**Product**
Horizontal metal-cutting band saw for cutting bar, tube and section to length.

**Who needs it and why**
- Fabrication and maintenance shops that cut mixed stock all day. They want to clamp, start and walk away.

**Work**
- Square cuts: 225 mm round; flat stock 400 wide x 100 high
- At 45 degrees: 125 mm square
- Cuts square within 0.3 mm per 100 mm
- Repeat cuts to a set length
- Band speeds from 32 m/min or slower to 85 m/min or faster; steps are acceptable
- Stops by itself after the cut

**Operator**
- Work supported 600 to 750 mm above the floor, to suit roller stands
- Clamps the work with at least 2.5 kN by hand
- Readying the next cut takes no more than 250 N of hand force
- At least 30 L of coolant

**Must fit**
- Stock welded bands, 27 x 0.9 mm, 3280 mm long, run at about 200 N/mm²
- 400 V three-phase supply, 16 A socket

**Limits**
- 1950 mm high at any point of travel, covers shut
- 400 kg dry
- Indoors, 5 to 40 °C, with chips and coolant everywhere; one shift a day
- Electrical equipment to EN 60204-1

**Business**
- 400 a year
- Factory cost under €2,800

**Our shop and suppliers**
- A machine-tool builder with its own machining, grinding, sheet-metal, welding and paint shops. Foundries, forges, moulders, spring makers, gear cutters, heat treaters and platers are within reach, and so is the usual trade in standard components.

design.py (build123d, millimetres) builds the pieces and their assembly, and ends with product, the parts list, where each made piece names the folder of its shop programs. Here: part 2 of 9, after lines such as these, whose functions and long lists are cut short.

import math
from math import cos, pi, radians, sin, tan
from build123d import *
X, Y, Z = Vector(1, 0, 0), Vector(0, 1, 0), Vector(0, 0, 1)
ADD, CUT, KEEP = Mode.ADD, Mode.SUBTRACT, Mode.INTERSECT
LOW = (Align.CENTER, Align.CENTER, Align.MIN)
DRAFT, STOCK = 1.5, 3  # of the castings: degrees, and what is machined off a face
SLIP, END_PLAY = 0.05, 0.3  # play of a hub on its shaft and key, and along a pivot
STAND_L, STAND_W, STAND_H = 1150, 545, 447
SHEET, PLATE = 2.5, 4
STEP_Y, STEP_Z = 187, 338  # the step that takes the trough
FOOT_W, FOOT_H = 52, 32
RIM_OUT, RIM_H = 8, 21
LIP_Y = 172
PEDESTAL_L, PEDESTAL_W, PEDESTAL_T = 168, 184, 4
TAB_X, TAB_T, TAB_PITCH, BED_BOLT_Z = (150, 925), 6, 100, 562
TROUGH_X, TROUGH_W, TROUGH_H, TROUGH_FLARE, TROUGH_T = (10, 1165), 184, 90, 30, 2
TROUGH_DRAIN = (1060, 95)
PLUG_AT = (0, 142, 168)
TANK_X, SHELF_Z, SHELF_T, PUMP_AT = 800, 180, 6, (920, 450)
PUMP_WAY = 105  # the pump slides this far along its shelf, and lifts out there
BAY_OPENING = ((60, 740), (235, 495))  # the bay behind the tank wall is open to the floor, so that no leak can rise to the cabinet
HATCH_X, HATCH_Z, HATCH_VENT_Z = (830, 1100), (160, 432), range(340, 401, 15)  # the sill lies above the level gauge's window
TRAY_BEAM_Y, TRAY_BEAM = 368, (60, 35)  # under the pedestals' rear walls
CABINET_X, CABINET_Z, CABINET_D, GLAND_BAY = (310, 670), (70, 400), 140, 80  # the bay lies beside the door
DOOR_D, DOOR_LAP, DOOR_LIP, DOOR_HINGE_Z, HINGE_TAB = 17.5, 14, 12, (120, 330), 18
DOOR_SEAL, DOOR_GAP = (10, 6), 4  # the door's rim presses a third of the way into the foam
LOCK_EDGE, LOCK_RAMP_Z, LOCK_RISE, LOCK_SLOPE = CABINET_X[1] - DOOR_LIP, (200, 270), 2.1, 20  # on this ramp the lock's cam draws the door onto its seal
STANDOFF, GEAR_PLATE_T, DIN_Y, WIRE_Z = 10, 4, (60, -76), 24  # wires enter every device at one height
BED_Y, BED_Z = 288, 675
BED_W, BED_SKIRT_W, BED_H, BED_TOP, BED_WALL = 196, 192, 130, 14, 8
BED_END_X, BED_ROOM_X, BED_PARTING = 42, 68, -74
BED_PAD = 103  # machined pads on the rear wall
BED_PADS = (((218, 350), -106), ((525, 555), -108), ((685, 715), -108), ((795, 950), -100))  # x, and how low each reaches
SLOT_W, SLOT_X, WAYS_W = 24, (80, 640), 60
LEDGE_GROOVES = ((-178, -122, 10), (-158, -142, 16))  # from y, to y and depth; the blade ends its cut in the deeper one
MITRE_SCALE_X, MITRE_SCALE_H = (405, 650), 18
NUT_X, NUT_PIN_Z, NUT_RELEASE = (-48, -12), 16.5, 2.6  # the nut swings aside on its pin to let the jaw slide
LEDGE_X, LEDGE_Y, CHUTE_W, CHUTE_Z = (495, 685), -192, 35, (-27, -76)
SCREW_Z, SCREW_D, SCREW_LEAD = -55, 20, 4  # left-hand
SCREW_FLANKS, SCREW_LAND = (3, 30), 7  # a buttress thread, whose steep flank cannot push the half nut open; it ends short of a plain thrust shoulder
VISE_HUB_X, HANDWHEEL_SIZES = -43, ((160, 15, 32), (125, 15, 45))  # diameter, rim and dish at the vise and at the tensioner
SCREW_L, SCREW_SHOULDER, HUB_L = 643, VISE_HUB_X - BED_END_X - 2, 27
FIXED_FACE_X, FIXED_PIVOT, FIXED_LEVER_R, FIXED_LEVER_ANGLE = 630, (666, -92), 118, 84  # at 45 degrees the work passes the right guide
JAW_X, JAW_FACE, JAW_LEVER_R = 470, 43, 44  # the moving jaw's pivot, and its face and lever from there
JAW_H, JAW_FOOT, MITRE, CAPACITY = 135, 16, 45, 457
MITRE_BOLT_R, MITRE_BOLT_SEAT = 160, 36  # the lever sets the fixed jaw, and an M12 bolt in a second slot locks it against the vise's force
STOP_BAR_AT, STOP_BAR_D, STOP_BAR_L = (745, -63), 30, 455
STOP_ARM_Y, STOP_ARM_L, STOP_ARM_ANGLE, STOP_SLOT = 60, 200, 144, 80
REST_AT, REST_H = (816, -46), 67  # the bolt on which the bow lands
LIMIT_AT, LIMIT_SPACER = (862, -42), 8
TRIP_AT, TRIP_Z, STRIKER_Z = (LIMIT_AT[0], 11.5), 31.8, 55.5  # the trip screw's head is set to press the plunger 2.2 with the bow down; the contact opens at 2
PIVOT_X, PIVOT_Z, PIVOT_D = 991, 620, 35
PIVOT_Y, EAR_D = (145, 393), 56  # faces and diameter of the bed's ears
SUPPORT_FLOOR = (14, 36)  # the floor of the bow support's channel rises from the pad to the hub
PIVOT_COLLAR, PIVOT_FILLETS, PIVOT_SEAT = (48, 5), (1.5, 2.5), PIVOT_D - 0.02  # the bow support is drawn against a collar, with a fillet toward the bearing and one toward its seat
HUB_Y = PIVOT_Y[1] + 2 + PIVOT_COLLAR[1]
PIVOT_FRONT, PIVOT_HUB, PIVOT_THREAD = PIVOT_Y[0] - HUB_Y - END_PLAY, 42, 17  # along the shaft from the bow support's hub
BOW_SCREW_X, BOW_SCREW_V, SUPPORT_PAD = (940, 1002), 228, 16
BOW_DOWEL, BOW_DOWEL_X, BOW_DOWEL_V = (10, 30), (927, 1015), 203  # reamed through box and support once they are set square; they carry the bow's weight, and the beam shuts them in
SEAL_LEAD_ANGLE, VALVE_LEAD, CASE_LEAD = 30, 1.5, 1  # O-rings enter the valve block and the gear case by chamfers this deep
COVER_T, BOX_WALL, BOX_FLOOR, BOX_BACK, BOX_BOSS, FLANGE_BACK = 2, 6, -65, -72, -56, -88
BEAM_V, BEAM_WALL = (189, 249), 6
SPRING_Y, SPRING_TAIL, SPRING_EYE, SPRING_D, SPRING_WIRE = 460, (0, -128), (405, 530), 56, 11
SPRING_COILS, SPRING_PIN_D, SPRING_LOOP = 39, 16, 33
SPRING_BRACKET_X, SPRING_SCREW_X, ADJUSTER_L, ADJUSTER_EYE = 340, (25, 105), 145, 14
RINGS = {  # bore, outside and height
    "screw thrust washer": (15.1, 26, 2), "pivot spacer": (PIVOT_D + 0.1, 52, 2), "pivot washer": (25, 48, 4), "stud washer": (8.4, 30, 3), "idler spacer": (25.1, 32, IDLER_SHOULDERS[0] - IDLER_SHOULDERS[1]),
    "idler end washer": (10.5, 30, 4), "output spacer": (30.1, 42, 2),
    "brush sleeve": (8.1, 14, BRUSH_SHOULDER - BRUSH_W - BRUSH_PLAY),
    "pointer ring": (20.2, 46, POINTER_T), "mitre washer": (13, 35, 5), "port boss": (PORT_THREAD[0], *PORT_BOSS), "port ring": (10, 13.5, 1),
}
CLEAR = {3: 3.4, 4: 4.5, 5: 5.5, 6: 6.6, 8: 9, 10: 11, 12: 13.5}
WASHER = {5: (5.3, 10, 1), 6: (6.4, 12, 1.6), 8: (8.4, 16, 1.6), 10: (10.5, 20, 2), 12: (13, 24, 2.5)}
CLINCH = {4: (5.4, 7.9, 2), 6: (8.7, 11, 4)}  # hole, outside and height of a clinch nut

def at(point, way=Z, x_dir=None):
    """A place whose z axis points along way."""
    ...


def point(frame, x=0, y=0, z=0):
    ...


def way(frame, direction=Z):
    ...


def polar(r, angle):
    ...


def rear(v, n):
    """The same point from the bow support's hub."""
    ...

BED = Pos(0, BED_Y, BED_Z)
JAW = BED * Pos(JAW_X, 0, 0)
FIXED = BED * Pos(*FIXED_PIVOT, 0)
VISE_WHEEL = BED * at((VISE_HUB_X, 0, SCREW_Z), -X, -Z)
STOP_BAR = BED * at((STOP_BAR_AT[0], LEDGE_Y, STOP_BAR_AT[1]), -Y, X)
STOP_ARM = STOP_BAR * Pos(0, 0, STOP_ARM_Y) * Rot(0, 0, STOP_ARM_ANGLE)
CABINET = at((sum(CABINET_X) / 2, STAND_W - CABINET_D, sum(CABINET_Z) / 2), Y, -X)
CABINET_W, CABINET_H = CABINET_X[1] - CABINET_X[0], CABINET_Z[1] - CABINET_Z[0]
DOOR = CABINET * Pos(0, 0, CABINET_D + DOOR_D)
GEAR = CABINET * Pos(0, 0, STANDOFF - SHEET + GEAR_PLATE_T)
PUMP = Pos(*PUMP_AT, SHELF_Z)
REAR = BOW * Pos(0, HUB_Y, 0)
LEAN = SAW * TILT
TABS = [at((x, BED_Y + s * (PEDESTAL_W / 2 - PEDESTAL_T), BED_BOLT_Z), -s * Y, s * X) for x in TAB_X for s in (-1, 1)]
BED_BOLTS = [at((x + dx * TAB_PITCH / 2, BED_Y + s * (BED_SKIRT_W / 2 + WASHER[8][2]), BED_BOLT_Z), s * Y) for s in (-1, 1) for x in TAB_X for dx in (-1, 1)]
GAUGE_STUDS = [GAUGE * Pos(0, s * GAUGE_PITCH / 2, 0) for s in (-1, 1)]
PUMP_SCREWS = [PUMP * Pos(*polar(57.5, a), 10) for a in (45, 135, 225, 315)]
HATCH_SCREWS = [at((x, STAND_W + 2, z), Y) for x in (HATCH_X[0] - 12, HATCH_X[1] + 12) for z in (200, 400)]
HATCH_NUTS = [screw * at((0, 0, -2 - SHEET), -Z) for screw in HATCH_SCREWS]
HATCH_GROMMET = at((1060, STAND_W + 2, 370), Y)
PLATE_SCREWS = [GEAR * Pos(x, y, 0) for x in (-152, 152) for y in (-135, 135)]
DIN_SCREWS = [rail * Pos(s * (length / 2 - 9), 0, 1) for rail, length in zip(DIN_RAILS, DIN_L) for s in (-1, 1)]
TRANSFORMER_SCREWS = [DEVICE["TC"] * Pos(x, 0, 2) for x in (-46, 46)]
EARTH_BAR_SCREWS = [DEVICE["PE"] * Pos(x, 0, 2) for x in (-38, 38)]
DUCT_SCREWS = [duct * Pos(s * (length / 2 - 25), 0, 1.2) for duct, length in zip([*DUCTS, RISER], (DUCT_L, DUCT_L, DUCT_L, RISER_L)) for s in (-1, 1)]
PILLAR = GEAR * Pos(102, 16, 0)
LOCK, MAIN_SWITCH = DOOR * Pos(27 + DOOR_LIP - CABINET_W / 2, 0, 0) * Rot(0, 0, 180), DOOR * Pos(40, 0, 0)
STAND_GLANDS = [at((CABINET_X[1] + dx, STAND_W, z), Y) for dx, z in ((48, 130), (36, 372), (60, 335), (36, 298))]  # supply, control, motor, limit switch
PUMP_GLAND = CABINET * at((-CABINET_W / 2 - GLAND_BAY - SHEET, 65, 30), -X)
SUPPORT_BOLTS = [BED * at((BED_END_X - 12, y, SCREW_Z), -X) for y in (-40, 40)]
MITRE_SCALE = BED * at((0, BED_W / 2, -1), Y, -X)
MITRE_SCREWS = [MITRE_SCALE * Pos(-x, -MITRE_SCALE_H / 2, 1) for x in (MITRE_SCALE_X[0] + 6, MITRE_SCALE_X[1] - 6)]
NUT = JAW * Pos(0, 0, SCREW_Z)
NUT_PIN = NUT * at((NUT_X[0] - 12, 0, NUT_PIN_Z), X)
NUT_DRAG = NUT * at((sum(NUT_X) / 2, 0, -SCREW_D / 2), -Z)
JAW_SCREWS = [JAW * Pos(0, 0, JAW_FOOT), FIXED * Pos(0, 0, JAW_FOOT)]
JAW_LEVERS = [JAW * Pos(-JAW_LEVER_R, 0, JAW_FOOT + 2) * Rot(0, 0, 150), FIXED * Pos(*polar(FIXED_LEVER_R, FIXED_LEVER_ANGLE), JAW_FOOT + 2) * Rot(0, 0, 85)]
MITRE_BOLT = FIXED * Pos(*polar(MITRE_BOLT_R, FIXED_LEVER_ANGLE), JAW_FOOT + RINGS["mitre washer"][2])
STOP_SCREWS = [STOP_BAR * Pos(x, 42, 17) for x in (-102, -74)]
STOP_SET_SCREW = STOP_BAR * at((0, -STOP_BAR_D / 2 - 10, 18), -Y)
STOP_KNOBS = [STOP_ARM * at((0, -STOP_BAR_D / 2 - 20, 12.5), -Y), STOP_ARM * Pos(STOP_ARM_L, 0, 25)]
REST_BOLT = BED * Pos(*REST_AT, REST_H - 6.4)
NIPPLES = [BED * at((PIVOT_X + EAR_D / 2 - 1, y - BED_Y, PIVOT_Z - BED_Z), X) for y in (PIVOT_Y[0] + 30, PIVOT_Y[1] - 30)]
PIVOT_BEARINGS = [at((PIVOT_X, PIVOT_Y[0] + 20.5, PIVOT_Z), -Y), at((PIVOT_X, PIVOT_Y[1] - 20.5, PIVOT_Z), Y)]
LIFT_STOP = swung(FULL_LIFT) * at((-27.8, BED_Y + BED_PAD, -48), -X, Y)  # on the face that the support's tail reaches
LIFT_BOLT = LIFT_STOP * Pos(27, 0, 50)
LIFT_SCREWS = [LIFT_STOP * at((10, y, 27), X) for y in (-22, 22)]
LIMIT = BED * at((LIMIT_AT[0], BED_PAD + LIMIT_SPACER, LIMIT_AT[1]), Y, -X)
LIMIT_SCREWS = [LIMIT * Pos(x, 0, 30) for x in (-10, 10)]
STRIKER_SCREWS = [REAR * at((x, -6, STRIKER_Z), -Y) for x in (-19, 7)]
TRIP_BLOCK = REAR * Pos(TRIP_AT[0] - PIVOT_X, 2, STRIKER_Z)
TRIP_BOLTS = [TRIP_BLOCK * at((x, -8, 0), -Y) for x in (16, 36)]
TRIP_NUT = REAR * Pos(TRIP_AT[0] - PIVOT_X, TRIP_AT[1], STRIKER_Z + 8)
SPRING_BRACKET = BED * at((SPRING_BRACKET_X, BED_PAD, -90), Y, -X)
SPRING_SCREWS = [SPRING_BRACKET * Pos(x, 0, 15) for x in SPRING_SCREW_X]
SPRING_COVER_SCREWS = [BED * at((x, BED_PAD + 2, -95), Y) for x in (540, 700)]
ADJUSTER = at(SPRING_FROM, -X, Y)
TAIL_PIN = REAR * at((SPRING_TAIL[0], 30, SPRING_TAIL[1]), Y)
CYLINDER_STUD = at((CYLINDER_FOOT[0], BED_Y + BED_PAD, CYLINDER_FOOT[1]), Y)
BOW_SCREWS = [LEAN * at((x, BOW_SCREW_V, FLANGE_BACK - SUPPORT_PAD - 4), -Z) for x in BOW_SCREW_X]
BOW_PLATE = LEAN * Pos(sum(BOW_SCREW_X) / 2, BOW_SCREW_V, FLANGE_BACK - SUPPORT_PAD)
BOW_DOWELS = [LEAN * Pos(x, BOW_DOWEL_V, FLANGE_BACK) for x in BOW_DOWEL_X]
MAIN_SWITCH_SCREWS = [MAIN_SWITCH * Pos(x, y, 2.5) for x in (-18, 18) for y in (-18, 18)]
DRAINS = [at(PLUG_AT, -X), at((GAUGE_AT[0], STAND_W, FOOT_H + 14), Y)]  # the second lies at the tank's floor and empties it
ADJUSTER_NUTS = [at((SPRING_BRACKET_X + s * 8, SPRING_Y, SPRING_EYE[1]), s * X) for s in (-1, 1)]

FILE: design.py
# Features

def block(x, y, z, mode=ADD, place=Location()):
    """A box between two values on each axis."""
    with Locations(place * Pos(sum(x) / 2, sum(y) / 2, sum(z) / 2)):
        Box(abs(x[1] - x[0]), abs(y[1] - y[0]), abs(z[1] - z[0]), mode=mode)


def rod(d, span, place=Location(), mode=ADD):
    """A cylinder between two heights on the z axis of place."""
    with Locations(place * Pos(0, 0, min(span))):
        Cylinder(d / 2, abs(span[1] - span[0]), align=LOW, mode=mode)


def bosses(frame, places, d, span, mode=ADD):
    """A cylinder at each of places, on a piece that is drawn in frame."""
    with Locations(*[frame.inverse() * place * Pos(0, 0, min(span)) for place in places]):
        Cylinder(d / 2, abs(span[1] - span[0]), align=LOW, mode=mode)


def drill(frame, places, d, depth, start=0):
    """A hole from start to depth under each of places."""
    bosses(frame, places, d, (-depth, -start), CUT)


def outline(corners):
    """A sketch through corners (u, v) or (u, v, radius)."""
    area = sum(a[0] * b[1] - a[1] * b[0] for a, b in zip(corners, [*corners[1:], corners[0]]))
    with BuildSketch() as sketch:
        Polygon(*[c[:2] for c in corners[::1 if area > 0 else -1]], align=None)
        for c in corners:
            if len(c) > 2:
                fillet(sketch.vertices().sort_by_distance((*c[:2], 0))[0], c[2])
    return sketch.sketch


def prism(axis, span, shape, mode=ADD, place=Location()):
    """Corners or a sketch extruded along "x" (drawn in y, z), "y" (in x, z) or "z" (in x, y)."""
    plane = {"x": Plane.YZ.offset(min(span)), "y": Plane.XZ.offset(-max(span)), "z": Plane.XY.offset(min(span))}[axis]
    sketch = outline(shape) if isinstance(shape, list) else shape
    extrude(place * plane.location * sketch, abs(span[1] - span[0]), dir=way(place, plane.z_dir), mode=mode)


def drafted(axis, span, shape, mode=ADD, place=Location(), angle=DRAFT):
    """A prism for a casting: it has its outline at the first value of span, and narrows toward each of the others."""
    along = way(place, {"x": X, "y": Y, "z": Z}[axis])
    with BuildPart(mode=Mode.PRIVATE) as body:
        for end in span[1:]:
            with BuildPart() as half:
                prism(axis, (span[0], end), shape, place=place)
                walls = [face for face in half.faces() if abs(face.normal_at().dot(along)) < 0.01]
                draft(walls, Plane(place.position + along * span[0], z_dir=along * (end - span[0])), angle)
    add(body.part, mode=mode)


def pocket(axis, span, shape, r, place=Location(), angle=DRAFT):
    """A hollow in a casting from its mouth, the first value of span, to its filleted floor."""
    with BuildPart(mode=Mode.PRIVATE) as hollow:
        drafted(axis, span, shape, angle=angle)
        fillet(hollow.faces().sort_by({"x": Axis.X, "y": Axis.Y, "z": Axis.Z}[axis])[-(span[1] > span[0])].edges(), r)
    add(place * hollow.part, mode=CUT)


def cast_boss(d, foot, top, r=2):
    """A round pad on a casting, blended into the face that it stands on."""
    sunk = foot + math.copysign(1, foot - top)
    turned([(0, sunk), (d / 2 + r + 1, sunk), (d / 2 + r + 1, foot), (d / 2, foot, r), (d / 2 - abs(top - foot) * tan(radians(5)), top), (0, top)])


def disc(d, x=0, y=0):
    with BuildSketch() as sketch:
        with Locations((x, y)):
            Circle(d / 2)
    return sketch.sketch


def rib(place, x, z, t):
    """A cast gusset in the xz plane of place, from its toe at the first x and z to its tip at the second; t thick at the foot."""
    with BuildPart(mode=Mode.PRIVATE) as gusset:
        prism("y", (-t, t), [(x[0], z[0]), (x[1], z[0]), (x[1], z[1])])
        drafted("z", z, [(x[0] * 2 - x[1], -t / 2), (x[1] * 2 - x[0], -t / 2), (x[1] * 2 - x[0], t / 2), (x[0] * 2 - x[1], t / 2)], KEEP)
        fillet(gusset.edges().sort_by(SortBy.LENGTH)[-2:], 3)
    add(place * gusset.part)


def rib_section(middle, wide, foot, tip, r=3):
    """Corners of a rib with a fillet on each side of its foot."""
    sunk = foot + math.copysign(1, foot - tip)
    return [(middle + s * u, *rest) for s in (1, -1) for u, *rest in [(wide / 2 + r + 1, sunk), (wide / 2 + r + 1, foot), (wide / 2, foot, r), (wide / 2, tip)][::s]]


def sharp_edges(part, inside, within):
    """Its inside or its outside corners; within keeps those whose middle lies in ranges such as {"z": (0, 10)}."""
    sides = {}
    for face in part.faces():
        for edge in face.edges():
            if all(min(span) <= getattr(edge @ 0.5, axis.upper()) <= max(span) for axis, span in within.items()):
                sides.setdefault(edge, []).append(face.normal_at(edge @ 0.5))
    sharp = {edge: n[0] - n[1] for edge, n in sides.items() if len(n) == 2 and n[0].dot(n[1]) < (0.9 if inside else 0.5)}
    return [edge for edge, aside in sharp.items() if part.part.is_inside(edge @ 0.5 + aside * 0.05) == inside]


def blend(part, r, **within):
    """Fillets the inside corners of a casting."""
    fillet(sharp_edges(part, True, within), r)


def round_off(part, r, **within):
    """Rounds the outside edges of a casting."""
    fillet(sharp_edges(part, False, within), r)


def spot_face(frame, places, d, under_head=0):
    """A flat seat for each head or washer."""
    bosses(frame, places, d, (-under_head, 4), CUT)


def turned(profile, place=Location(), mode=ADD):
    """Corners (r, z) revolved about the z axis of place."""
    revolve(place * Plane.XZ.location * outline(profile), Axis(place.position, way(place)), mode=mode)


def stepped(start, steps, lead=0.5):
    """A shaft along z from start; each step is (diameter, where it ends); both ends have a lead-in."""
    profile, z = [(0, start), (steps[0][0] / 2 - lead, start)], start + lead
    for d, end in steps:
        profile, z = profile + [(d / 2, z), (d / 2, end)], end
    turned(profile[:-1] + [(d / 2, z - lead), (d / 2 - lead, z), (0, z)])


def lead_in(d, z, facing, size=0.5, place=Location()):
    """Chamfers the edge of a shoulder that faces up (1) or down (-1)."""
    turned([(d / 2 - size, z), (d / 2 + size, z), (d / 2 + size, z - 2 * size * facing)], place, CUT)


def seal_lead(d, mouth, depth):
    """Chamfers the mouth of an upright bore that takes an O-ring."""
    turned([(0, 0), (0, -depth), (d / 2, -depth), (d / 2 + depth * tan(radians(SEAL_LEAD_ANGLE)), 0)], Pos(*mouth), CUT)


def strip(line, t, radius=None):
    """The section of sheet t thick, folded along its middle line."""
    radius, sides = radius or t, ([], [])
    ways = [(Vector(*b) - Vector(*a)).normalized() for a, b in zip(line, line[1:])]
    for k, p in enumerate(line):
        a, b = ways[max(k - 1, 0)], ways[min(k, len(ways) - 1)]
        mitre = Z.cross(a + b) / (1 + a.dot(b)) * t / 2
        for side, s in zip(sides, (1, -1)):
            bend = [radius + t * (s * a.cross(b).Z < 0)] if 0 < k < len(ways) else []
            side.append((p[0] + s * mitre.X, p[1] + s * mitre.Y, *bend))
    return sides[0] + sides[1][::-1]


def pan(x, y, depth, t, place=Location()):
    """A box folded up from one blank; x and y are its inside, and two walls overlap the others' ends."""
    prism("y", (y[0] + t + 0.5, y[1] - t - 0.5), strip([(x[0] - t / 2, depth), (x[0] - t / 2, -t / 2), (x[1] + t / 2, -t / 2), (x[1] + t / 2, depth)], t), place=place)
    prism("x", (x[0] + t + 0.5, x[1] - t - 0.5), strip([(y[0] - t / 2, depth), (y[0] - t / 2, -t / 2), (y[1] + t / 2, -t / 2), (y[1] + t / 2, depth)], t), place=place)
    for k, s in enumerate((-1, 1)):
        block((x[k], x[k] + s * t), (y[0] - t, y[1] + t), (t + 0.5, depth), place=place)
        block((x[0] + 0.2, x[1] - 0.2), (y[k], y[k] + s * t), (t + 0.5, depth), place=place)


def link(a, ra, b, rb):
    """Two circles and their common tangents."""
    slope = math.degrees(math.atan2(b[1] - a[1], b[0] - a[0]))
    spread = math.degrees(math.acos((ra - rb) / math.dist(a, b)))
    on = lambda centre, r, angle: Vector(*centre) + Vector(*polar(r, slope + angle))
    with BuildSketch() as sketch:
        with BuildLine():
            ThreePointArc(on(a, ra, spread), on(a, ra, 180), on(a, ra, -spread))
            Line(on(a, ra, -spread), on(b, rb, -spread))
            ThreePointArc(on(b, rb, -spread), on(b, rb, 0), on(b, rb, spread))
            Line(on(b, rb, spread), on(a, ra, spread))
        make_face()
    return sketch.sketch


def rounded(w, h, r):
    return [(a * w / 2, b * h / 2, r) for a, b in ((-1, -1), (1, -1), (1, 1), (-1, 1))]


def hexagon(flats):
    return [polar(flats / 2 / cos(pi / 6), a) for a in range(0, 360, 60)]


def keyseat(d, width, depth, length, middle):
    """DIN 6885 seat on the +x side of a shaft along z."""
    prism("x", (d / 2 - depth, d), link((0, middle - (length - width) / 2), width / 2, (0, middle + (length - width) / 2), width / 2), CUT)


def keyed_bore(d, width, depth, span):
    """Bore with a DIN 6885 keyway on its +x side."""
    rod(d, span, mode=CUT)
    block((0, d / 2 + depth), (-(width + SLIP) / 2, (width + SLIP) / 2), span, CUT)


# Stand

def make_end_panel(plug_hole):
    top = STAND_H - SHEET
    with BuildPart() as panel:
        prism("x", (0, SHEET), [(0, 0), (STAND_W, 0), (STAND_W, top), (STEP_Y, top), (STEP_Y, STEP_Z), (0, STEP_Z)])
        if plug_hole:
            rod(18, (0, SHEET), at(PLUG_AT, X), CUT)
    return panel.part


def make_front_panel():
    with BuildPart() as panel:
        block((SHEET, STAND_L - SHEET), (0, SHEET), (0, STEP_Z - SHEET))
        block((FOOT_W, STAND_L - FOOT_W), (0, SHEET), (0, FOOT_H), CUT)
        drill(Location(), GAUGE_STUDS, 10.5, SHEET)
    return panel.part


def make_back_panel():
    frame = Pos(0, STAND_W - SHEET, 0)
    with BuildPart() as panel:
        block((SHEET, STAND_L - SHEET), (0, SHEET), (0, STAND_H - SHEET))
        block((FOOT_W, STAND_L - FOOT_W), (0, SHEET), (0, FOOT_H), CUT)
        for x, z, lip in ((HATCH_X, HATCH_Z, 0), (CABINET_X, CABINET_Z, DOOR_LIP)):
            prism("y", (0, SHEET), rounded(x[1] - x[0] - 2 * lip, z[1] - z[0] - 2 * lip, 5), CUT, Pos(sum(x) / 2, 0, sum(z) / 2))
        prism("z", LOCK_RAMP_Z, [(LOCK_EDGE, 0), (LOCK_EDGE, LOCK_RISE), (LOCK_EDGE + LOCK_RISE / tan(radians(LOCK_SLOPE)), 0)], CUT)
        drill(frame, HATCH_NUTS, CLINCH[6][0], SHEET)
        drill(frame, STAND_GLANDS, 20.5, SHEET)
        drill(frame, DRAINS[1:], 18, SHEET)
    return panel.part


def make_floor():
    x, y = BAY_OPENING
    with BuildPart() as floor:
        block((SHEET, STAND_L - SHEET), (SHEET, STAND_W - SHEET), (0, SHEET))
        prism("z", (0, SHEET), rounded(x[1] - x[0], y[1] - y[0], 30), CUT, Pos(sum(x) / 2, sum(y) / 2))
    return floor.part


def make_foot():
    with BuildPart() as foot:
        block((0, FOOT_W - SHEET), (SHEET, STAND_W - SHEET), (0, PLATE))
    return foot.part


def make_deck():
    with BuildPart() as deck:
        prism("x", (SHEET, STAND_L - SHEET), strip([(0, -SHEET / 2), (STEP_Y + SHEET / 2, -SHEET / 2), (STEP_Y + SHEET / 2, STAND_H - SHEET - STEP_Z)], SHEET))
        rod(70, (-SHEET, 0), Pos(*TROUGH_DRAIN), CUT)
    return deck.part


def make_tray():
    mid, out, wing = -SHEET / 2, RIM_OUT - SHEET / 2, (SHEET + 0.5, RIM_H)
    ends, back = (2 * SHEET + 0.5 - RIM_OUT, STAND_L + RIM_OUT - 2 * SHEET - 0.5), STAND_W + RIM_OUT
    with BuildPart() as tray:
        prism("x", ends, strip([(LIP_Y - 5, -18), (LIP_Y, mid), (STAND_W + out, mid), (STAND_W + out, RIM_H)], SHEET))
        prism("y", (LIP_Y + 8, back - 2 * SHEET - 0.5), strip([(-out, RIM_H), (-out, mid), (STAND_L + out, mid), (STAND_L + out, RIM_H)], SHEET))
        block((SHEET + 0.2 - RIM_OUT, STAND_L + RIM_OUT - SHEET - 0.2), (back - SHEET, back), wing)  # the rims meet at the corners, which are welded tight
        for x in (-out, STAND_L + out):
            block((x - SHEET / 2, x + SHEET / 2), (STAND_W, back), wing)
    return tray.part


def make_tray_beam():
    side, low = (TRAY_BEAM[0] - SHEET) / 2, SHEET / 2 - TRAY_BEAM[1]
    with BuildPart() as beam:
        prism("x", (SHEET, STAND_L - SHEET), strip([(-side, 0), (-side, low), (side, low), (side, 0)], SHEET))
    return beam.part


def make_tank_wall():
    with BuildPart() as wall:
        prism("z", (0, 220), strip([(SHEET, STEP_Y), (TANK_X - SHEET / 2, STEP_Y), (TANK_X - SHEET / 2, STAND_W - SHEET)], SHEET))
    return wall.part

def make_pump_shelf():
    back = STAND_W - SHEET - PUMP_AT[1]
    with BuildPart() as shelf:
        block((TANK_X - PUMP_AT[0], STAND_L - SHEET - PUMP_AT[0]), (-90, back), (-SHELF_T, 0))
        prism("z", (-SHELF_T, 0), link((0, 0), 28, (PUMP_WAY, 0), 28), CUT)  # takes the pump's stem
        prism("z", (-SHELF_T, 0), link((PUMP_WAY, 0), 52, (PUMP_WAY, back), 52), CUT)  # passes its foot, and a hand that cleans the tank
        drill(PUMP, PUMP_SCREWS, 6, 20)
    return shelf.part


def make_pedestal():
    side, end, t = (PEDESTAL_W - PEDESTAL_T) / 2, PEDESTAL_L - PEDESTAL_T / 2, PEDESTAL_T
    with BuildPart() as pedestal:
        prism("z", (0, BED_Z - BED_H - STAND_H), strip([(end, 28 - side), (end, -side), (t / 2, -side), (t / 2, side), (end, side), (end, side - 28)], t))
    return pedestal.part


def make_pedestal_tab():
    with BuildPart() as tab:
        block((-62, 62), (-47, 13), (0, TAB_T))
        for s in (-1, 1):
            rod(10, (0, TAB_T), Pos(s * TAB_PITCH / 2, 0), CUT)
    return tab.part


def make_anchor_lug():
    with BuildPart() as lug:
        prism("x", (0, 46), strip([(-26, 48), (-26, PLATE / 2), (26, PLATE / 2), (26, 48)], PLATE))
        prism("y", (-30, 30), [(0, 48), (46, 48), (46, 16)], CUT)
        rod(14, (0, PLATE), Pos(25, 0), CUT)
    return lug.part


def make_drain_boss():
    with BuildPart() as boss:
        turned([(8, 0), (13, 0), (13, 13), (12, 14), (8, 14)])  # M16x1.5
    return boss.part


def make_rear_plate():
    with BuildPart() as plate:
        block((HATCH_X[0] - 24, HATCH_X[1] + 24), (0, 2), (HATCH_Z[0] - 12, HATCH_Z[1] + 12))
        for z in HATCH_VENT_Z:  # air for the pump
            prism("y", (0, 2), link((HATCH_X[0] + 40, z), 3, (HATCH_X[1] - 80, z), 3), CUT)
        drill(Pos(0, STAND_W, 0), [HATCH_GROMMET], 18, 2)
        drill(Pos(0, STAND_W, 0), HATCH_SCREWS, CLEAR[6], 2)
    return plate.part


def make_trough():
    t, (left, right) = TROUGH_T, TROUGH_X
    with BuildPart() as trough:
        prism("x", (left - TROUGH_FLARE, right + TROUGH_FLARE), strip([(t / 2, TROUGH_H), (t / 2, t / 2), (TROUGH_W - t / 2, t / 2), (TROUGH_W - t / 2, TROUGH_H)], t))
        prism("y", (0, TROUGH_W), [(left - t, 3 * t), (left - t, 0), (right + t, 0), (right + t, 3 * t), (right + TROUGH_FLARE, TROUGH_H), (left - TROUGH_FLARE, TROUGH_H)], KEEP)
        rod(50, (0, t), Pos(*TROUGH_DRAIN), CUT)
    return trough.part


def make_trough_end():
    t, half = TROUGH_T, TROUGH_W / 2 - TROUGH_T
    foot, knee = (-0.5, t + 0.35), (TROUGH_FLARE - 1.5, TROUGH_H - t / 2)
    with BuildPart() as end:
        prism("y", (-half, half), strip([foot, knee, (TROUGH_FLARE + 17, knee[1])], t))
        for s in (-1, 1):  # clears the trough's bends
            prism("x", (-t, t), [(s * half, 0), (s * half, t), (s * (half - t), 0)], CUT, at((foot[0], 0, foot[1]), (knee[0] - foot[0], 0, knee[1] - foot[1]), Y) * Rot(0, 0, -90))
    return end.part


def make_sieve():
    half = TROUGH_W / 2 - TROUGH_T
    with BuildPart() as sieve:
        prism("x", (0, 1), [(2 - half, 0), (half - 2, 0), (half, 2), (half, 24), (-half, 24), (-half, 2)])
        with Locations(at((0, 0, 13), X, Y)):
            with GridLocations(6, 6, 28, 3):
                Cylinder(1.75, 4, mode=CUT)
    return sieve.part


def cabinet_plan(out):
    """The cabinet from above, so far outside its inner faces."""
    left, right, front = -CABINET_W / 2 - GLAND_BAY - out, CABINET_W / 2 + out, CABINET_D - SHEET
    return [(left, front), (left, -out), (right, -out), (right, front)]


def make_cabinet():
    """Back and sides in one channel. Its floor, its roof and the stand's back panel are welded to it all round, tight against coolant."""
    with BuildPart() as cabinet:
        prism("y", (-CABINET_H / 2, CABINET_H / 2), strip(cabinet_plan(SHEET / 2), SHEET))
        drill(CABINET, PLATE_SCREWS, CLINCH[6][0], STANDOFF + GEAR_PLATE_T)
        drill(CABINET, [PUMP_GLAND], 20.5, SHEET)
    return cabinet.part


def make_cabinet_end():
    """It stands out beyond the channel, to take the fillet weld."""
    with BuildPart() as end:
        prism("y", (-SHEET / 2, SHEET / 2), cabinet_plan(SHEET + 4))
    return end.part


def make_mounting_plate():
    with BuildPart() as plate:
        prism("z", (-GEAR_PLATE_T, 0), rounded(CABINET_W - 30, CABINET_H - 30, 5))
        drill(GEAR, PLATE_SCREWS, CLEAR[6], GEAR_PLATE_T)
        drill(GEAR, DIN_SCREWS + TRANSFORMER_SCREWS + EARTH_BAR_SCREWS + DUCT_SCREWS + [PILLAR], 4, 10)
    return plate.part


def make_door():
    w, h = CABINET_W / 2 + DOOR_LAP - 2, CABINET_H / 2 + DOOR_LAP - 2
    with BuildPart() as door:
        pan((-w, w), (-h, h), DOOR_D - DOOR_GAP - 2, 2, at((0, 0, -2), -Z, X))
        with BuildPart(mode=CUT):  # two flats keep the lock's barrel from turning
            bosses(DOOR, [LOCK], 19.2, (-2, 0))
            block((-w, w), (-8.1, 8.1), (-2, 0), KEEP)
        drill(DOOR, [MAIN_SWITCH], 10, 2)
        drill(DOOR, MAIN_SWITCH_SCREWS, CLEAR[4], 5)
    return door.part


# Bed and vise

def bed_ledge():
    """The ledge under the cut, on two leaning gussets; the top of each is a chute that leads the coolant back to the tray."""
    wall, (high, low), bottom = BED_WALL - BED_SKIRT_W / 2, CHUTE_Z, -115
    with BuildPart() as ledge:
        prism("x", LEDGE_X, [(wall, STOCK), (LEDGE_Y - STOCK, STOCK), (LEDGE_Y - STOCK, -36), (LEDGE_Y + 22, -36, 3), (LEDGE_Y + 26, -25, 5), (wall, -25)])
        for x, s in zip(LEDGE_X, (-1, 1)):
            outward = lambda corners: [(x + s * u, *rest) for u, *rest in corners]
            with BuildPart():
                prism("y", (LEDGE_Y - STOCK, wall), outward([(-40, -14), (0, -14), (CHUTE_W, low + 17, 3), (CHUTE_W, bottom, 5), (18, bottom, 5), (-15, -51, 20), (-40, -19)]))
                prism("x", (x - 50, x + 50), [(wall, 0), (LEDGE_Y - STOCK, 0), (LEDGE_Y - STOCK, -47), (-162, -90, 10), (-140, bottom - 5), (wall, bottom - 5)], KEEP)
                prism("z", (bottom, 0), outward([(0, LEDGE_Y - STOCK), (50, -143), (50, LEDGE_Y - STOCK)]), CUT)
                with BuildPart(mode=CUT) as chute:
                    prism("y", (LEDGE_Y, wall + 10), outward([(0, 0), (0, high), (2 * CHUTE_W, 2 * low - high), (2 * CHUTE_W, 0)]))
                    prism("z", (bottom, 0), outward([(0, wall + 10), (0, -176, 8), (45, -130), (45, wall + 10)]), KEEP)
                    round_off(chute, 4)
    return ledge.part


def bed_casting():
    top, skirt, room = BED_W / 2, BED_SKIRT_W / 2, BED_SKIRT_W / 2 - BED_WALL
    pivot, foot, roof = at((PIVOT_X, -BED_Y, PIVOT_Z - BED_Z), Y), -BED_H - STOCK, STOCK - BED_TOP
    with BuildPart() as bed:
        prism("y", (-110, 110), [(66, STOCK), (932, STOCK), (961, -25), (962, -60), (1031, -84), (1030, foot), (829, foot), (812, -115), (258, -115), (244, foot),
                                 (50, foot), (48, -77), (44, BED_PARTING), (52, -20), (58, -20, 3)])
        prism("x", (0, 1040), [(s * y, z) for s in (1, -1) for y, z in [(top, STOCK), (top + 3, BED_PARTING), (skirt + 2.7, -79), (skirt + 1.5, foot)][::s]], KEEP)
        prism("x", (48, LEDGE_X[0]), [(-skirt, BED_PARTING + 6), (-top - 4.5, BED_PARTING + 5, 2), (-top - 5.5, BED_PARTING), (-skirt, BED_PARTING - 6)])  # drip bead along the front
        prism("x", (BED_END_X - STOCK, 60), link((-40, SCREW_Z), 17, (40, SCREW_Z), 17))  # seat of the screw support
        rod(50, (BED_END_X - STOCK, 60), at((0, 0, SCREW_Z), X))
        for (left, right), low in BED_PADS:
            drafted("z", (BED_PARTING, low, -16 if right > 900 else -70), [(left, 80), (right, 80), (right, BED_PAD + STOCK), (left, BED_PAD + STOCK)])
        drafted("z", (BED_PARTING, STOCK, BED_PARTING - 5), rounded(MITRE_SCALE_X[1] - MITRE_SCALE_X[0], 12, 3), place=Pos(sum(MITRE_SCALE_X) / 2, top - 2))  # pad for the mitre scale
        add(bed_ledge())
        prism("x", (BED_ROOM_X, 872), [(-room, foot), (room, foot), (room, roof, 6), (-room, roof, 6)], CUT)  # cored from below
        block((58, 1022), (-room, room), (foot, -92), CUT)
        prism("y", (-top - 4, -room), [(LEDGE_X[0] - 22, foot), (LEDGE_X[1] + 22, foot), (LEDGE_X[1] - 15, -62, 12), (LEDGE_X[0] + 15, -62, 12)], CUT)
        block((880, 1022), (-58, 58), (foot, STOCK), CUT)  # room for the gear case
        prism("x", (BED_ROOM_X, SLOT_X[1] + 10), rib_section(0, WAYS_W, roof, -BED_TOP - STOCK))  # ways for the nut carrier
        prism("y", (-room, room), rib_section(704, BED_WALL, roof, -80))  # cross rib
        for x in (280, 470):  # knees that leave the carrier its way
            for s in (-1, 1):
                prism("x", (x, x + 7), [(s * 46, roof), (s * room, roof), (s * room, -100), (s * 78, -100), (s * 70, -36, 15), (s * 46, -22)])
        block((795, 872), (room - 12, room), (-92, roof))  # backs the cylinder's stud
        for x in ((55, 70), (270, 480), (790, 1025)):
            blend(bed, 3, x=x, y=(-room - 1, room + 1), z=(foot, roof + 1))
        for s in (-1, 1):  # pivot ears
            prism("y", (s * 58, s * top), [(900, -25), (961, -25), (PIVOT_X, -32), (PIVOT_X + 20, -84), (900, -84)])
        for tab in TABS:
            low = foot + BED_Z - BED_BOLT_Z + 0.5
            drafted("z", (0, 2), [(-66, low), (66, low), (66, 18), (-66, 18)], place=BED.inverse() * tab, angle=55)
        bosses(BED, [FIXED], 28, (-38, roof))
        bosses(BED, [BED * Pos(*REST_AT, 0), *[FIXED * Pos(*polar(r, FIXED_LEVER_ANGLE)) for r in (FIXED_LEVER_R, MITRE_BOLT_R)]], 28, (-28, roof))
        blend(bed, 3, x=(REST_AT[0] - 15, REST_AT[0] + 15), y=(REST_AT[1] - 15, REST_AT[1] + 15))
        for y in ((PIVOT_Y[0] - STOCK, BED_Y - 58), (BED_Y + 58, PIVOT_Y[1] + STOCK)):
            rod(EAR_D, y, pivot)
    return bed.part


def bed_pockets():
    """Outline, floor and the side that each is milled from: the slot with its wide ends, the ways, and the seats of the pedestals' tabs."""
    middle = lambda x, y, corners: [(u + x, v + y, r) for u, v, r in corners]
    return [(middle(sum(SLOT_X) / 2, 0, rounded(SLOT_X[1] - SLOT_X[0], SLOT_W, 5)), -20, 1),
            *[(middle(x, 0, rounded(48, SLOT_W + 10, 5)), -20, 1) for x in (SLOT_X[0] + 24, SLOT_X[1] - 24)],
            ([(x, s * (WAYS_W / 2 + 12), 10) for x, s in ((BED_ROOM_X, -1), (SLOT_X[1] + 12, -1), (SLOT_X[1] + 12, 1), (BED_ROOM_X, 1))], -BED_TOP, -1),
            *[(middle(x, 0, rounded(150, BED_SKIRT_W - 2 * BED_WALL, 10)), BED_BOLT_Z - BED_Z + 15, -1) for x in TAB_X]]


def bed_threads():
    """Places, size and depth of its tapped holes."""
    return ((SUPPORT_BOLTS, 8, 39), (JAW_SCREWS[1:], 12, 45), (JAW_LEVERS[1:], 10, 47), ([MITRE_BOLT], 12, 50), ([REST_BOLT], 10, 90), (STOP_SCREWS, 8, 35), (NIPPLES, 6, 12),
            (LIFT_SCREWS, 8, 30), (SPRING_SCREWS, 12, 33), (LIMIT_SCREWS, 4, 54), (SPRING_COVER_SCREWS, 6, 18), ([CYLINDER_STUD], 16, 28), (MITRE_SCREWS, 3, 9))


def make_bed():
    pivot = at((PIVOT_X, -BED_Y, PIVOT_Z - BED_Z), Y)
    with BuildPart() as bed:
        add(bed_casting())
        block((BED_END_X, 1040), (LEDGE_Y, PIVOT_Y[1] - BED_Y), (-BED_H, 0), KEEP)
        block((BED_PADS[0][0][0] - 5, BED_PADS[-1][0][1] + 5), (BED_PAD, 120), (-BED_H, 0), CUT)
        block((MITRE_SCALE_X[0] - 2, MITRE_SCALE_X[1] + 2), (BED_W / 2, 120), (-MITRE_SCALE_H - 2, 0), CUT)
        for front, back, depth in LEDGE_GROOVES:
            block((LEDGE_X[0] - 20, LEDGE_X[1] + 20), (front, back), (-depth, 0), CUT)
        for corners, floor, side in bed_pockets():
            prism("z", (floor, floor + side * BED_H), corners, CUT)
        rod(60, (PIVOT_Y[0] - STOCK, PIVOT_Y[0]), pivot, CUT)
        rod(PIVOT_D + 2, PIVOT_Y, pivot, CUT)
        bosses(BED, PIVOT_BEARINGS, HK_OD, (0, 21), CUT)  # HK3520 seats
        rod(30, (BED_END_X, BED_ROOM_X), at((0, 0, SCREW_Z), X), CUT)
        drill(BED, BED_BOLTS, CLEAR[8], 12)
        spot_face(BED, BED_BOLTS, 20, WASHER[8][2])
        spot_face(BED, NIPPLES, 12)
        for places, d, depth in bed_threads():
            drill(BED, places, d, depth)
    return bed.part


def mitre_ticks():
    """Where the fixed jaw's face crosses the bed's rear edge at each degree."""
    face, edge = FIXED_FACE_X - FIXED_PIVOT[0], BED_W / 2 - FIXED_PIVOT[1]
    return [(FIXED_PIVOT[0] + face / cos(radians(a)) - edge * tan(radians(a)), 5 if a % 5 else 9) for a in range(MITRE + 1)]


def make_mitre_scale():
    with BuildPart() as rule:
        block((-MITRE_SCALE_X[1], -MITRE_SCALE_X[0]), (-MITRE_SCALE_H, 0), (0, 1))
        with BuildSketch(Plane.XY.offset(1)):
            for x, length in mitre_ticks():
                with Locations((-x, -1 - length / 2)):
                    Rectangle(0.3, length)
        extrude(amount=-0.3, mode=CUT)
        drill(MITRE_SCALE, MITRE_SCREWS, CLEAR[3], 1)
    return rule.part


def mitre_slot(radius, angle, width):
    """The arc in which a jaw swings past its clamping lever."""
    with BuildSketch() as slot:
        SlotArc(Edge.make_three_point_arc(*[polar(radius, angle - k * MITRE / 2) for k in range(3)]), width)
    return slot.sketch


def jaw_seats(radius, angle):
    """The pivot's bore and the lever's slot, each with a flat seat."""
    for d, z in ((16, 0), (22, JAW_FOOT)):
        rod(d, (z, JAW_FOOT + 2), mode=CUT)
    for width, z in ((10.2, 0), (22, JAW_FOOT)):
        prism("z", (z, JAW_FOOT + 2), mitre_slot(radius, angle, width), CUT)


def moving_jaw_casting():
    back, face, foot = JAW_FACE - 18, JAW_FACE + 6, JAW_FOOT + 1.5
    with BuildPart() as jaw:
        drafted("z", (-STOCK, foot), [(back + 5, -80), (back + 5, 80), (-76, 80, 79), (-76, -80, 79)])
        fillet(jaw.faces().sort_by(Axis.Z)[-1].edges(), 2)
        drafted("z", (-STOCK, JAW_H), [(back, -86, 5), (face, -86), (face, 86), (back, 86, 5)])
        for s in (-1, 1):
            prism("x", (back, face), [(s * 90, JAW_H + 5), (s * 90, JAW_H - 12), (s * 83, JAW_H - 12), (s * 82.4, JAW_H, 6), (s * 70, JAW_H), (s * 70, JAW_H + 5)], CUT)
            rib(Pos(0, s * 61), (-18, back + 8), (JAW_FOOT - 4, 130), 14)
        blend(jaw, 3)
    return jaw.part


def make_moving_jaw():
    with BuildPart() as jaw:
        add(moving_jaw_casting())
        block((-90, JAW_FACE), (-90, 90), (0, JAW_H), KEEP)
        jaw_seats(JAW_LEVER_R, 180)
    return jaw.part


def fixed_jaw_casting():
    face, foot, (front, back) = FIXED_FACE_X - FIXED_PIVOT[0], JAW_FOOT + 1.5, (-23, 338)
    with BuildPart() as jaw:
        drafted("z", (-STOCK, foot), disc(2 * MITRE_BOLT_R + 48))
        drafted("z", (-STOCK, foot), [(face, front), (10, front, 10), (200, 132), (200, 190), (face, 190)], KEEP)
        drafted("z", (-STOCK, JAW_H + STOCK), [(face - 6, front), (face + 15, front), (face + 15, back), (face - 6, back)])
        rib(Pos(0, 64), (44, face + 6), (JAW_FOOT - 4, 118), 13)
        blend(jaw, 4)
    return jaw.part


def make_fixed_jaw():
    with BuildPart() as jaw:
        add(fixed_jaw_casting())
        block((FIXED_FACE_X - FIXED_PIVOT[0], 200), (-50, 350), (0, JAW_H), KEEP)
        jaw_seats(FIXED_LEVER_R, FIXED_LEVER_ANGLE)
        for width, z in ((CLEAR[12], 0), (MITRE_BOLT_SEAT, JAW_FOOT)):
            prism("z", (z, JAW_FOOT + 2), mitre_slot(MITRE_BOLT_R, FIXED_LEVER_ANGLE, width), CUT)
    return jaw.part


def make_jaw_bush():
    with BuildPart() as bush:
        add(make_ring(13, 16 - SLIP, JAW_FOOT))
        lead_in(16 - SLIP, JAW_FOOT, 1)
    return bush.part


def nut_carrier_casting():
    with BuildPart() as carrier:
        drafted("x", (-62 - STOCK, 22), [(-26, -32), (26, -32), (26, -11), (16, -11), (16, 4), (-16, 4), (-16, -11), (-26, -11)], angle=1)
        drafted("x", (-62 - STOCK, 6), [(-21, -20), (21, -20), (21, -76, 12), (-21, -76, 12)])
        blend(carrier, 3)
    return carrier.part


def make_nut_carrier():
    tongue, ways = SLOT_W / 2 - 0.05, -BED_TOP - 0.1
    with BuildPart() as carrier:
        add(nut_carrier_casting())
        prism("x", (-62, 22), [(-30, -80), (30, -80), (30, ways), (tongue, ways), (tongue, 0), (-tongue, 0), (-tongue, ways), (-30, ways)], KEEP)
        block((-62, -34), (-30, 30), (ways, 0), CUT)  # passes under the slot's end
        block(NUT_X, (-30, 30), (-80, -32), CUT)
        rod(SCREW_D + 1, (-62, 6), at((0, 0, SCREW_Z), X), CUT)
        bosses(JAW, [NUT_PIN], 5, (-2, 66), CUT)
        drill(JAW, JAW_SCREWS[:1], 12, 44)
        drill(JAW, JAW_LEVERS[:1], 10, 51)
    return carrier.part


def make_vise_nut():
    span = (NUT_X[0] + 0.05, NUT_X[1] - 0.05)
    with BuildPart() as nut:
        prism("x", span, [(-16, -19, 6), (18, -19, 6), (18, 8, 6), (4, NUT_PIN_Z + 5.5, 5), (-4, NUT_PIN_Z + 5.5, 5), (-16, 8, 6)])
        for d, y, z in ((SCREW_D, 0, 0), (SCREW_D + 0.5, NUT_RELEASE, 0), (5.2, 0, NUT_PIN_Z)):  # thread, the plain half beside it, and the pin
            rod(d, span, at((0, y, z), X), CUT)
        bosses(NUT, [NUT_DRAG], 6, (-2, 10), CUT)
    return nut.part


def make_lead_screw():
    with BuildPart() as screw:
        stepped(-SCREW_L, [(SCREW_D, SCREW_SHOULDER - 2 * SCREW_LAND), (15, SCREW_SHOULDER - SCREW_LAND), (SCREW_D, SCREW_SHOULDER), (15 - SLIP, HUB_L)], 1)
        keyseat(15, 5, 3, 16, 14)
    return screw.part


def screw_support_casting():
    seat = VISE_HUB_X - BED_END_X
    with BuildPart() as support:
        drafted("z", (seat - STOCK, seat + 13.5), [(26, 0, 25), (10.5, 54, 13), (-10.5, 54, 13), (-26, 0, 25), (-10.5, -54, 13), (10.5, -54, 13)])
        turned([(0, seat), (23.5, seat), (23.5, seat + 13.5), (21, seat + 13.5, 2), (19, STOCK), (0, STOCK)])
    return support.part


def make_screw_support():
    with BuildPart() as support:
        add(screw_support_casting())
        rod(120, (VISE_HUB_X - BED_END_X, -0.2), mode=KEEP)
        Hole(15 / 2)
        drill(VISE_WHEEL, SUPPORT_BOLTS, CLEAR[8], 12)
        spot_face(VISE_WHEEL, SUPPORT_BOLTS, 18)
    return support.part


def handwheel_casting(d, rim, dish):
    r = (d - rim) / 2
    with BuildPart() as wheel:
        revolve(Plane.XZ.rotated((0, 0, 60)) * link((r, dish - 1), rim / 2, (r, dish + 1), rim / 2))
        for angle in (0, 120, 240):
            drafted("z", (0, math.hypot(r - 10, dish - 14)), rounded(13, 10, 4), place=Rot(0, 0, angle) * at((10, 0, 14), (r - 10, 0, dish - 14), Y))
        turned([(0, -2), (16, -2), (17, HUB_L - 2), (14, HUB_L + 2), (0, HUB_L + 2)], Rot(0, 0, 60))
        turned([(0, dish - 10), (6, dish - 10), (8.2, dish), (7.8, dish + 12), (0, dish + 12)], Pos(r - 5, 0) * Rot(0, 0, 150))
    return wheel.part


def make_handwheel(d, rim, dish):
    crank = Pos((d - rim) / 2 - 5, 0)
    with BuildPart() as wheel:
        add(handwheel_casting(d, rim, dish))
        for z in ((-2, 0), (HUB_L, HUB_L + 2)):
            rod(33, z, mode=CUT)
        rod(18, (dish + 10, dish + 12), crank, CUT)
        rod(8, (dish - 12, dish + 10), crank, CUT)
        keyed_bore(15, 5, 2.3, (0, HUB_L))
        rod(6, (0, 20), at((0, 0, 9), -X), CUT)
    return wheel.part


def make_vise_handle():
    with BuildPart() as handle:
        stepped(-12, [(8, -2), (6, 1)])
        turned([(0, 0), (7, 0), (10, 80), (8, 83), (0, 83)])
    return handle.part


def make_tension_handle():
    with BuildPart() as handle:
        stepped(-12, [(8, -2), (6, 1)])
        turned([(0, 0), (7, 0), (7, 6), (4.5, 15, 20), (9.5, 40, 40), (3.5, 62, 3), (0, 62)])
    return handle.part


def stop_bracket_casting():
    with BuildPart() as bracket:
        drafted("z", (-STOCK, 26), [(-116, 26, 3), (23, 26), (23, 56, 3), (-116, 56, 3)])
        drafted("z", (-STOCK, 36 + STOCK), [(-24, -24, 23), (24, -24, 23), (24, 36, 3), (-24, 36, 3)])
        blend(bracket, 3)
    return bracket.part


def make_stop_bracket():
    with BuildPart() as bracket:
        add(stop_bracket_casting())
        rod(300, (0, 36), mode=KEEP)
        Hole(STOP_BAR_D / 2)
        drill(STOP_BAR, STOP_SCREWS, CLEAR[8], 17)
        drill(STOP_BAR, STOP_SCREWS, 15, 0, -9)
        drill(STOP_BAR, [STOP_SET_SCREW], 8, 14, -2)
    return bracket.part


def make_stop_bar():
    with BuildPart() as bar:
        stepped(0, [(STOP_BAR_D - 0.05, STOP_BAR_L - 4.3), (28.6, STOP_BAR_L - 2.7), (STOP_BAR_D - 0.05, STOP_BAR_L)])
    return bar.part


def stop_arm_casting():
    with BuildPart() as arm:
        drafted("z", (25 + STOCK, 0), disc(49))
        drafted("z", (25 + STOCK, 13), link((0, 0), 23, (STOP_ARM_L, 0), 18))
        blend(arm, 3)
    return arm.part


def make_stop_arm():
    with BuildPart() as arm:
        add(stop_arm_casting())
        split(bisect_by=Plane.XY.offset(25), keep=Keep.BOTTOM)
        prism("z", (13, 25), link((STOP_ARM_L - STOP_SLOT, 0), 4, (STOP_ARM_L, 0), 4), CUT)
        Hole(STOP_BAR_D / 2)
        drill(STOP_ARM, STOP_KNOBS[:1], 6, 24)
    return arm.part


def make_stop_rod():
    with BuildPart() as stop:
        stepped(-80, [(19, 0)], 1)
        rod(6, (-16, 0), mode=CUT)
    return stop.part


# Pivot, feed cylinder and balance spring

def make_pivot_shaft(stock=0):
    (collar, thick), track, seat = PIVOT_COLLAR, PIVOT_D / 2 + stock, PIVOT_SEAT / 2
    with BuildPart() as shaft:
        stepped(PIVOT_FRONT - PIVOT_THREAD, [(24, PIVOT_FRONT - 2.5), (21.7, PIVOT_HUB + 1.5), (24, PIVOT_HUB + PIVOT_THREAD)], 1)
        turned([(0, PIVOT_FRONT), (PIVOT_D / 2 - 1, PIVOT_FRONT), (track, PIVOT_FRONT + 1 + stock), (track, -thick, PIVOT_FILLETS[0]), (collar / 2, -thick), (collar / 2, 0),
                (seat, 0, PIVOT_FILLETS[1]), (seat, PIVOT_HUB - 2), (seat - 1, PIVOT_HUB - 1), (0, PIVOT_HUB - 1)])
    return shaft.part


def make_pivot_spacer():
    bore, outside, thick = RINGS["pivot spacer"]
    with BuildPart() as spacer:
        turned([(bore / 2, 0), (outside / 2, 0), (outside / 2, thick), (bore / 2 + 1.2, thick), (bore / 2, thick - 1.2)])  # the chamfer clears the collar's fillet
    return spacer.part

def bow_support_casting():
    seat, tip = FLANGE_BACK - SUPPORT_PAD, SPRING_TAIL[1] - 20
    with BuildPart() as support:
        prism("x", (-80, 40), [rear(176, FLANGE_BACK + STOCK), (2, 378), rear(BEAM_V[1], FLANGE_BACK), rear(BEAM_V[1], seat - 10), (64, 318, 12), (64, 280, 60), (42, 0, 60), (31.5, -60, 60), (31.5, tip - 5), (2, tip - 5), (2, 255)])
        drafted("y", (2, -40, 70), [(-77, 385), (37, 385), (37, 280, 60), (28, 0, 60), (28, -58, 60), (20, tip, 12), (-20, tip, 12), (-28, -62, 60), (-28, 0, 60), (-77, 280, 60)], KEEP)
        round_off(support, 3, y=(25, 70))
        with BuildPart(mode=CUT):  # the channel between the two flanges
            prism("x", (-80, 40), [rear(270, seat), rear(214, seat), (34, 300, 10), (SUPPORT_FLOOR[0], 250, 40), (SUPPORT_FLOOR[1], 30), (80, 30), (80, 390)])
            drafted("y", (66, 0), [(-68, 395), (28, 395), (28, 280), (19, 36, 8), (-23, 36, 8), (-68, 280)], KEEP)
        blend(support, 3, z=(25, 380))
        drafted("y", (2, -STOCK, PIVOT_HUB + STOCK), disc(59))
    return support.part


def make_bow_support():
    hub, plate = at((0, 0, 0), Y), REAR.inverse() * BOW_PLATE
    with BuildPart() as support:
        add(bow_support_casting())
        block((-70, 70), (-55, 45), (SUPPORT_PAD, SUPPORT_PAD + 10), CUT, plate)
        for x in BOW_SCREW_X:
            prism("z", (FLANGE_BACK - SUPPORT_PAD, FLANGE_BACK), link((x, BOW_SCREW_V - 2), CLEAR[12] / 2, (x, 260), CLEAR[12] / 2), CUT, REAR.inverse() * LEAN)
        for d, span in ((60, (-STOCK, 0)), (PIVOT_D + 2 * PIVOT_FILLETS[1], (0, PIVOT_FILLETS[1])), (PIVOT_D, (0, PIVOT_HUB)), (50, (PIVOT_HUB, PIVOT_HUB + STOCK))):
            rod(d, span, hub, CUT)
        spot_face(REAR, [TAIL_PIN], 30)
        drill(REAR, [TAIL_PIN], 16, 28)
        drill(REAR, STRIKER_SCREWS, 6, 26)
        drill(REAR, BOW_DOWELS, BOW_DOWEL[0], BOW_DOWEL[1] / 2 + 1)
    return support.part


def make_support_washer():
    with BuildPart() as plate:
        prism("z", (-4, 0), rounded(86, 26, 8))
        drill(BOW_PLATE, BOW_SCREWS, 13, 4)
    return plate.part


def make_switch_striker():
    with BuildPart() as bar:
        prism("y", (-6, 2), [(-150, 43, 6), (16, 43), (16, 68), (-150, 68, 6)])
        prism("y", (-6, 2), link((-136, STRIKER_Z), 4.5, (-60, STRIKER_Z), 4.5), CUT)
        drill(REAR, STRIKER_SCREWS, CLEAR[6], 8)
    return bar.part


def make_trip_block():
    with BuildPart() as trip:
        block((-10, 46), (0, 20), (-8, 8))
        drill(TRIP_BLOCK, TRIP_BOLTS, 8, 28)
        drill(TRIP_BLOCK, [TRIP_NUT], 8, 16)
    return trip.part


def make_switch_spacer():
    with BuildPart() as spacer:
        prism("z", (-LIMIT_SPACER, 0), rounded(40, 30, 3))
        drill(LIMIT, LIMIT_SCREWS, CLEAR[4], 40)
    return spacer.part


def make_lift_stop():
    with BuildPart() as bracket:
        block((0, 10), (-32, 32), (16, 38))
        block((0, 40), (-12, 12), (16, 38))
        drill(LIFT_STOP, [LIFT_BOLT], 10, 40)
        drill(LIFT_STOP, LIFT_SCREWS, CLEAR[8], 10)
    return bracket.part


def spring_bracket_casting():
    _, drop, out = point(SPRING_BRACKET.inverse() * ADJUSTER)
    ear, end, low = 8 + STOCK, SPRING_SCREW_X[1] + 16, drop - 18
    with BuildPart() as bracket:
        with BuildPart():
            prism("y", (low, 16), [(-ear, -STOCK), (end, -STOCK), (end, 17, 3), (ear, 17), (ear - 1, out + 16), (-ear, out + 16)])
            prism("x", (-ear, end), [(low, -STOCK), (16, -STOCK), (15, 24, 10), (drop + 16, out + 16, 12), (low + 2, out + 16, 14)], KEEP)
            drafted("z", (-STOCK, out + 16), [(-ear, low - 5), (end, low - 5), (end, 21), (-ear, 21)], KEEP, angle=1)
        rib(Pos(0, drop / 2 - 1), (end - 6, 0), (12, out - 8), 14)
        blend(bracket, 3)
    return bracket.part


def make_spring_bracket():
    with BuildPart() as bracket:
        add(spring_bracket_casting())
        block((-8, 130), (-90, 20), (0, 90), KEEP)
        drill(SPRING_BRACKET, ADJUSTER_NUTS[:1], 13, 16)
        spot_face(SPRING_BRACKET, ADJUSTER_NUTS[:1], 24)
        drill(SPRING_BRACKET, SPRING_SCREWS, CLEAR[12], 15)
        spot_face(SPRING_BRACKET, SPRING_SCREWS, 20)
    return bracket.part


def make_spring_adjuster(eye=True):
    with BuildPart() as adjuster:
        stepped(-14, [(22, 16), (12, ADJUSTER_L)])
        for s in (-1, 1):
            block((-12, 12), (s * 5, s * 12), (-14, 12), CUT)
        if eye:
            rod(ADJUSTER_EYE, (-6, 6), at((0, 0, 0), Y), CUT)
    return adjuster.part


def make_spring_pin():
    groove, half = SPRING_Y - HUB_Y - 30, SPRING_WIRE / 2 + 0.5
    with BuildPart() as pin:
        stepped(-26, [(16, -3), (13, 0), (28, groove - half), (SPRING_PIN_D, groove + half), (SPRING_LOOP - SPRING_WIRE - 1, groove + 11)])  # the spring's loop passes over the head
        for s in (-1, 1):
            block((s * 12, s * 15), (-14, 14), (0, 10), CUT)
    return pin.part


def make_coil_spring(d, wire, length):
    with BuildPart() as spring:
        rod(d, (0, length))
        rod(d - 2 * wire, (0, length), mode=CUT)
    return spring.part
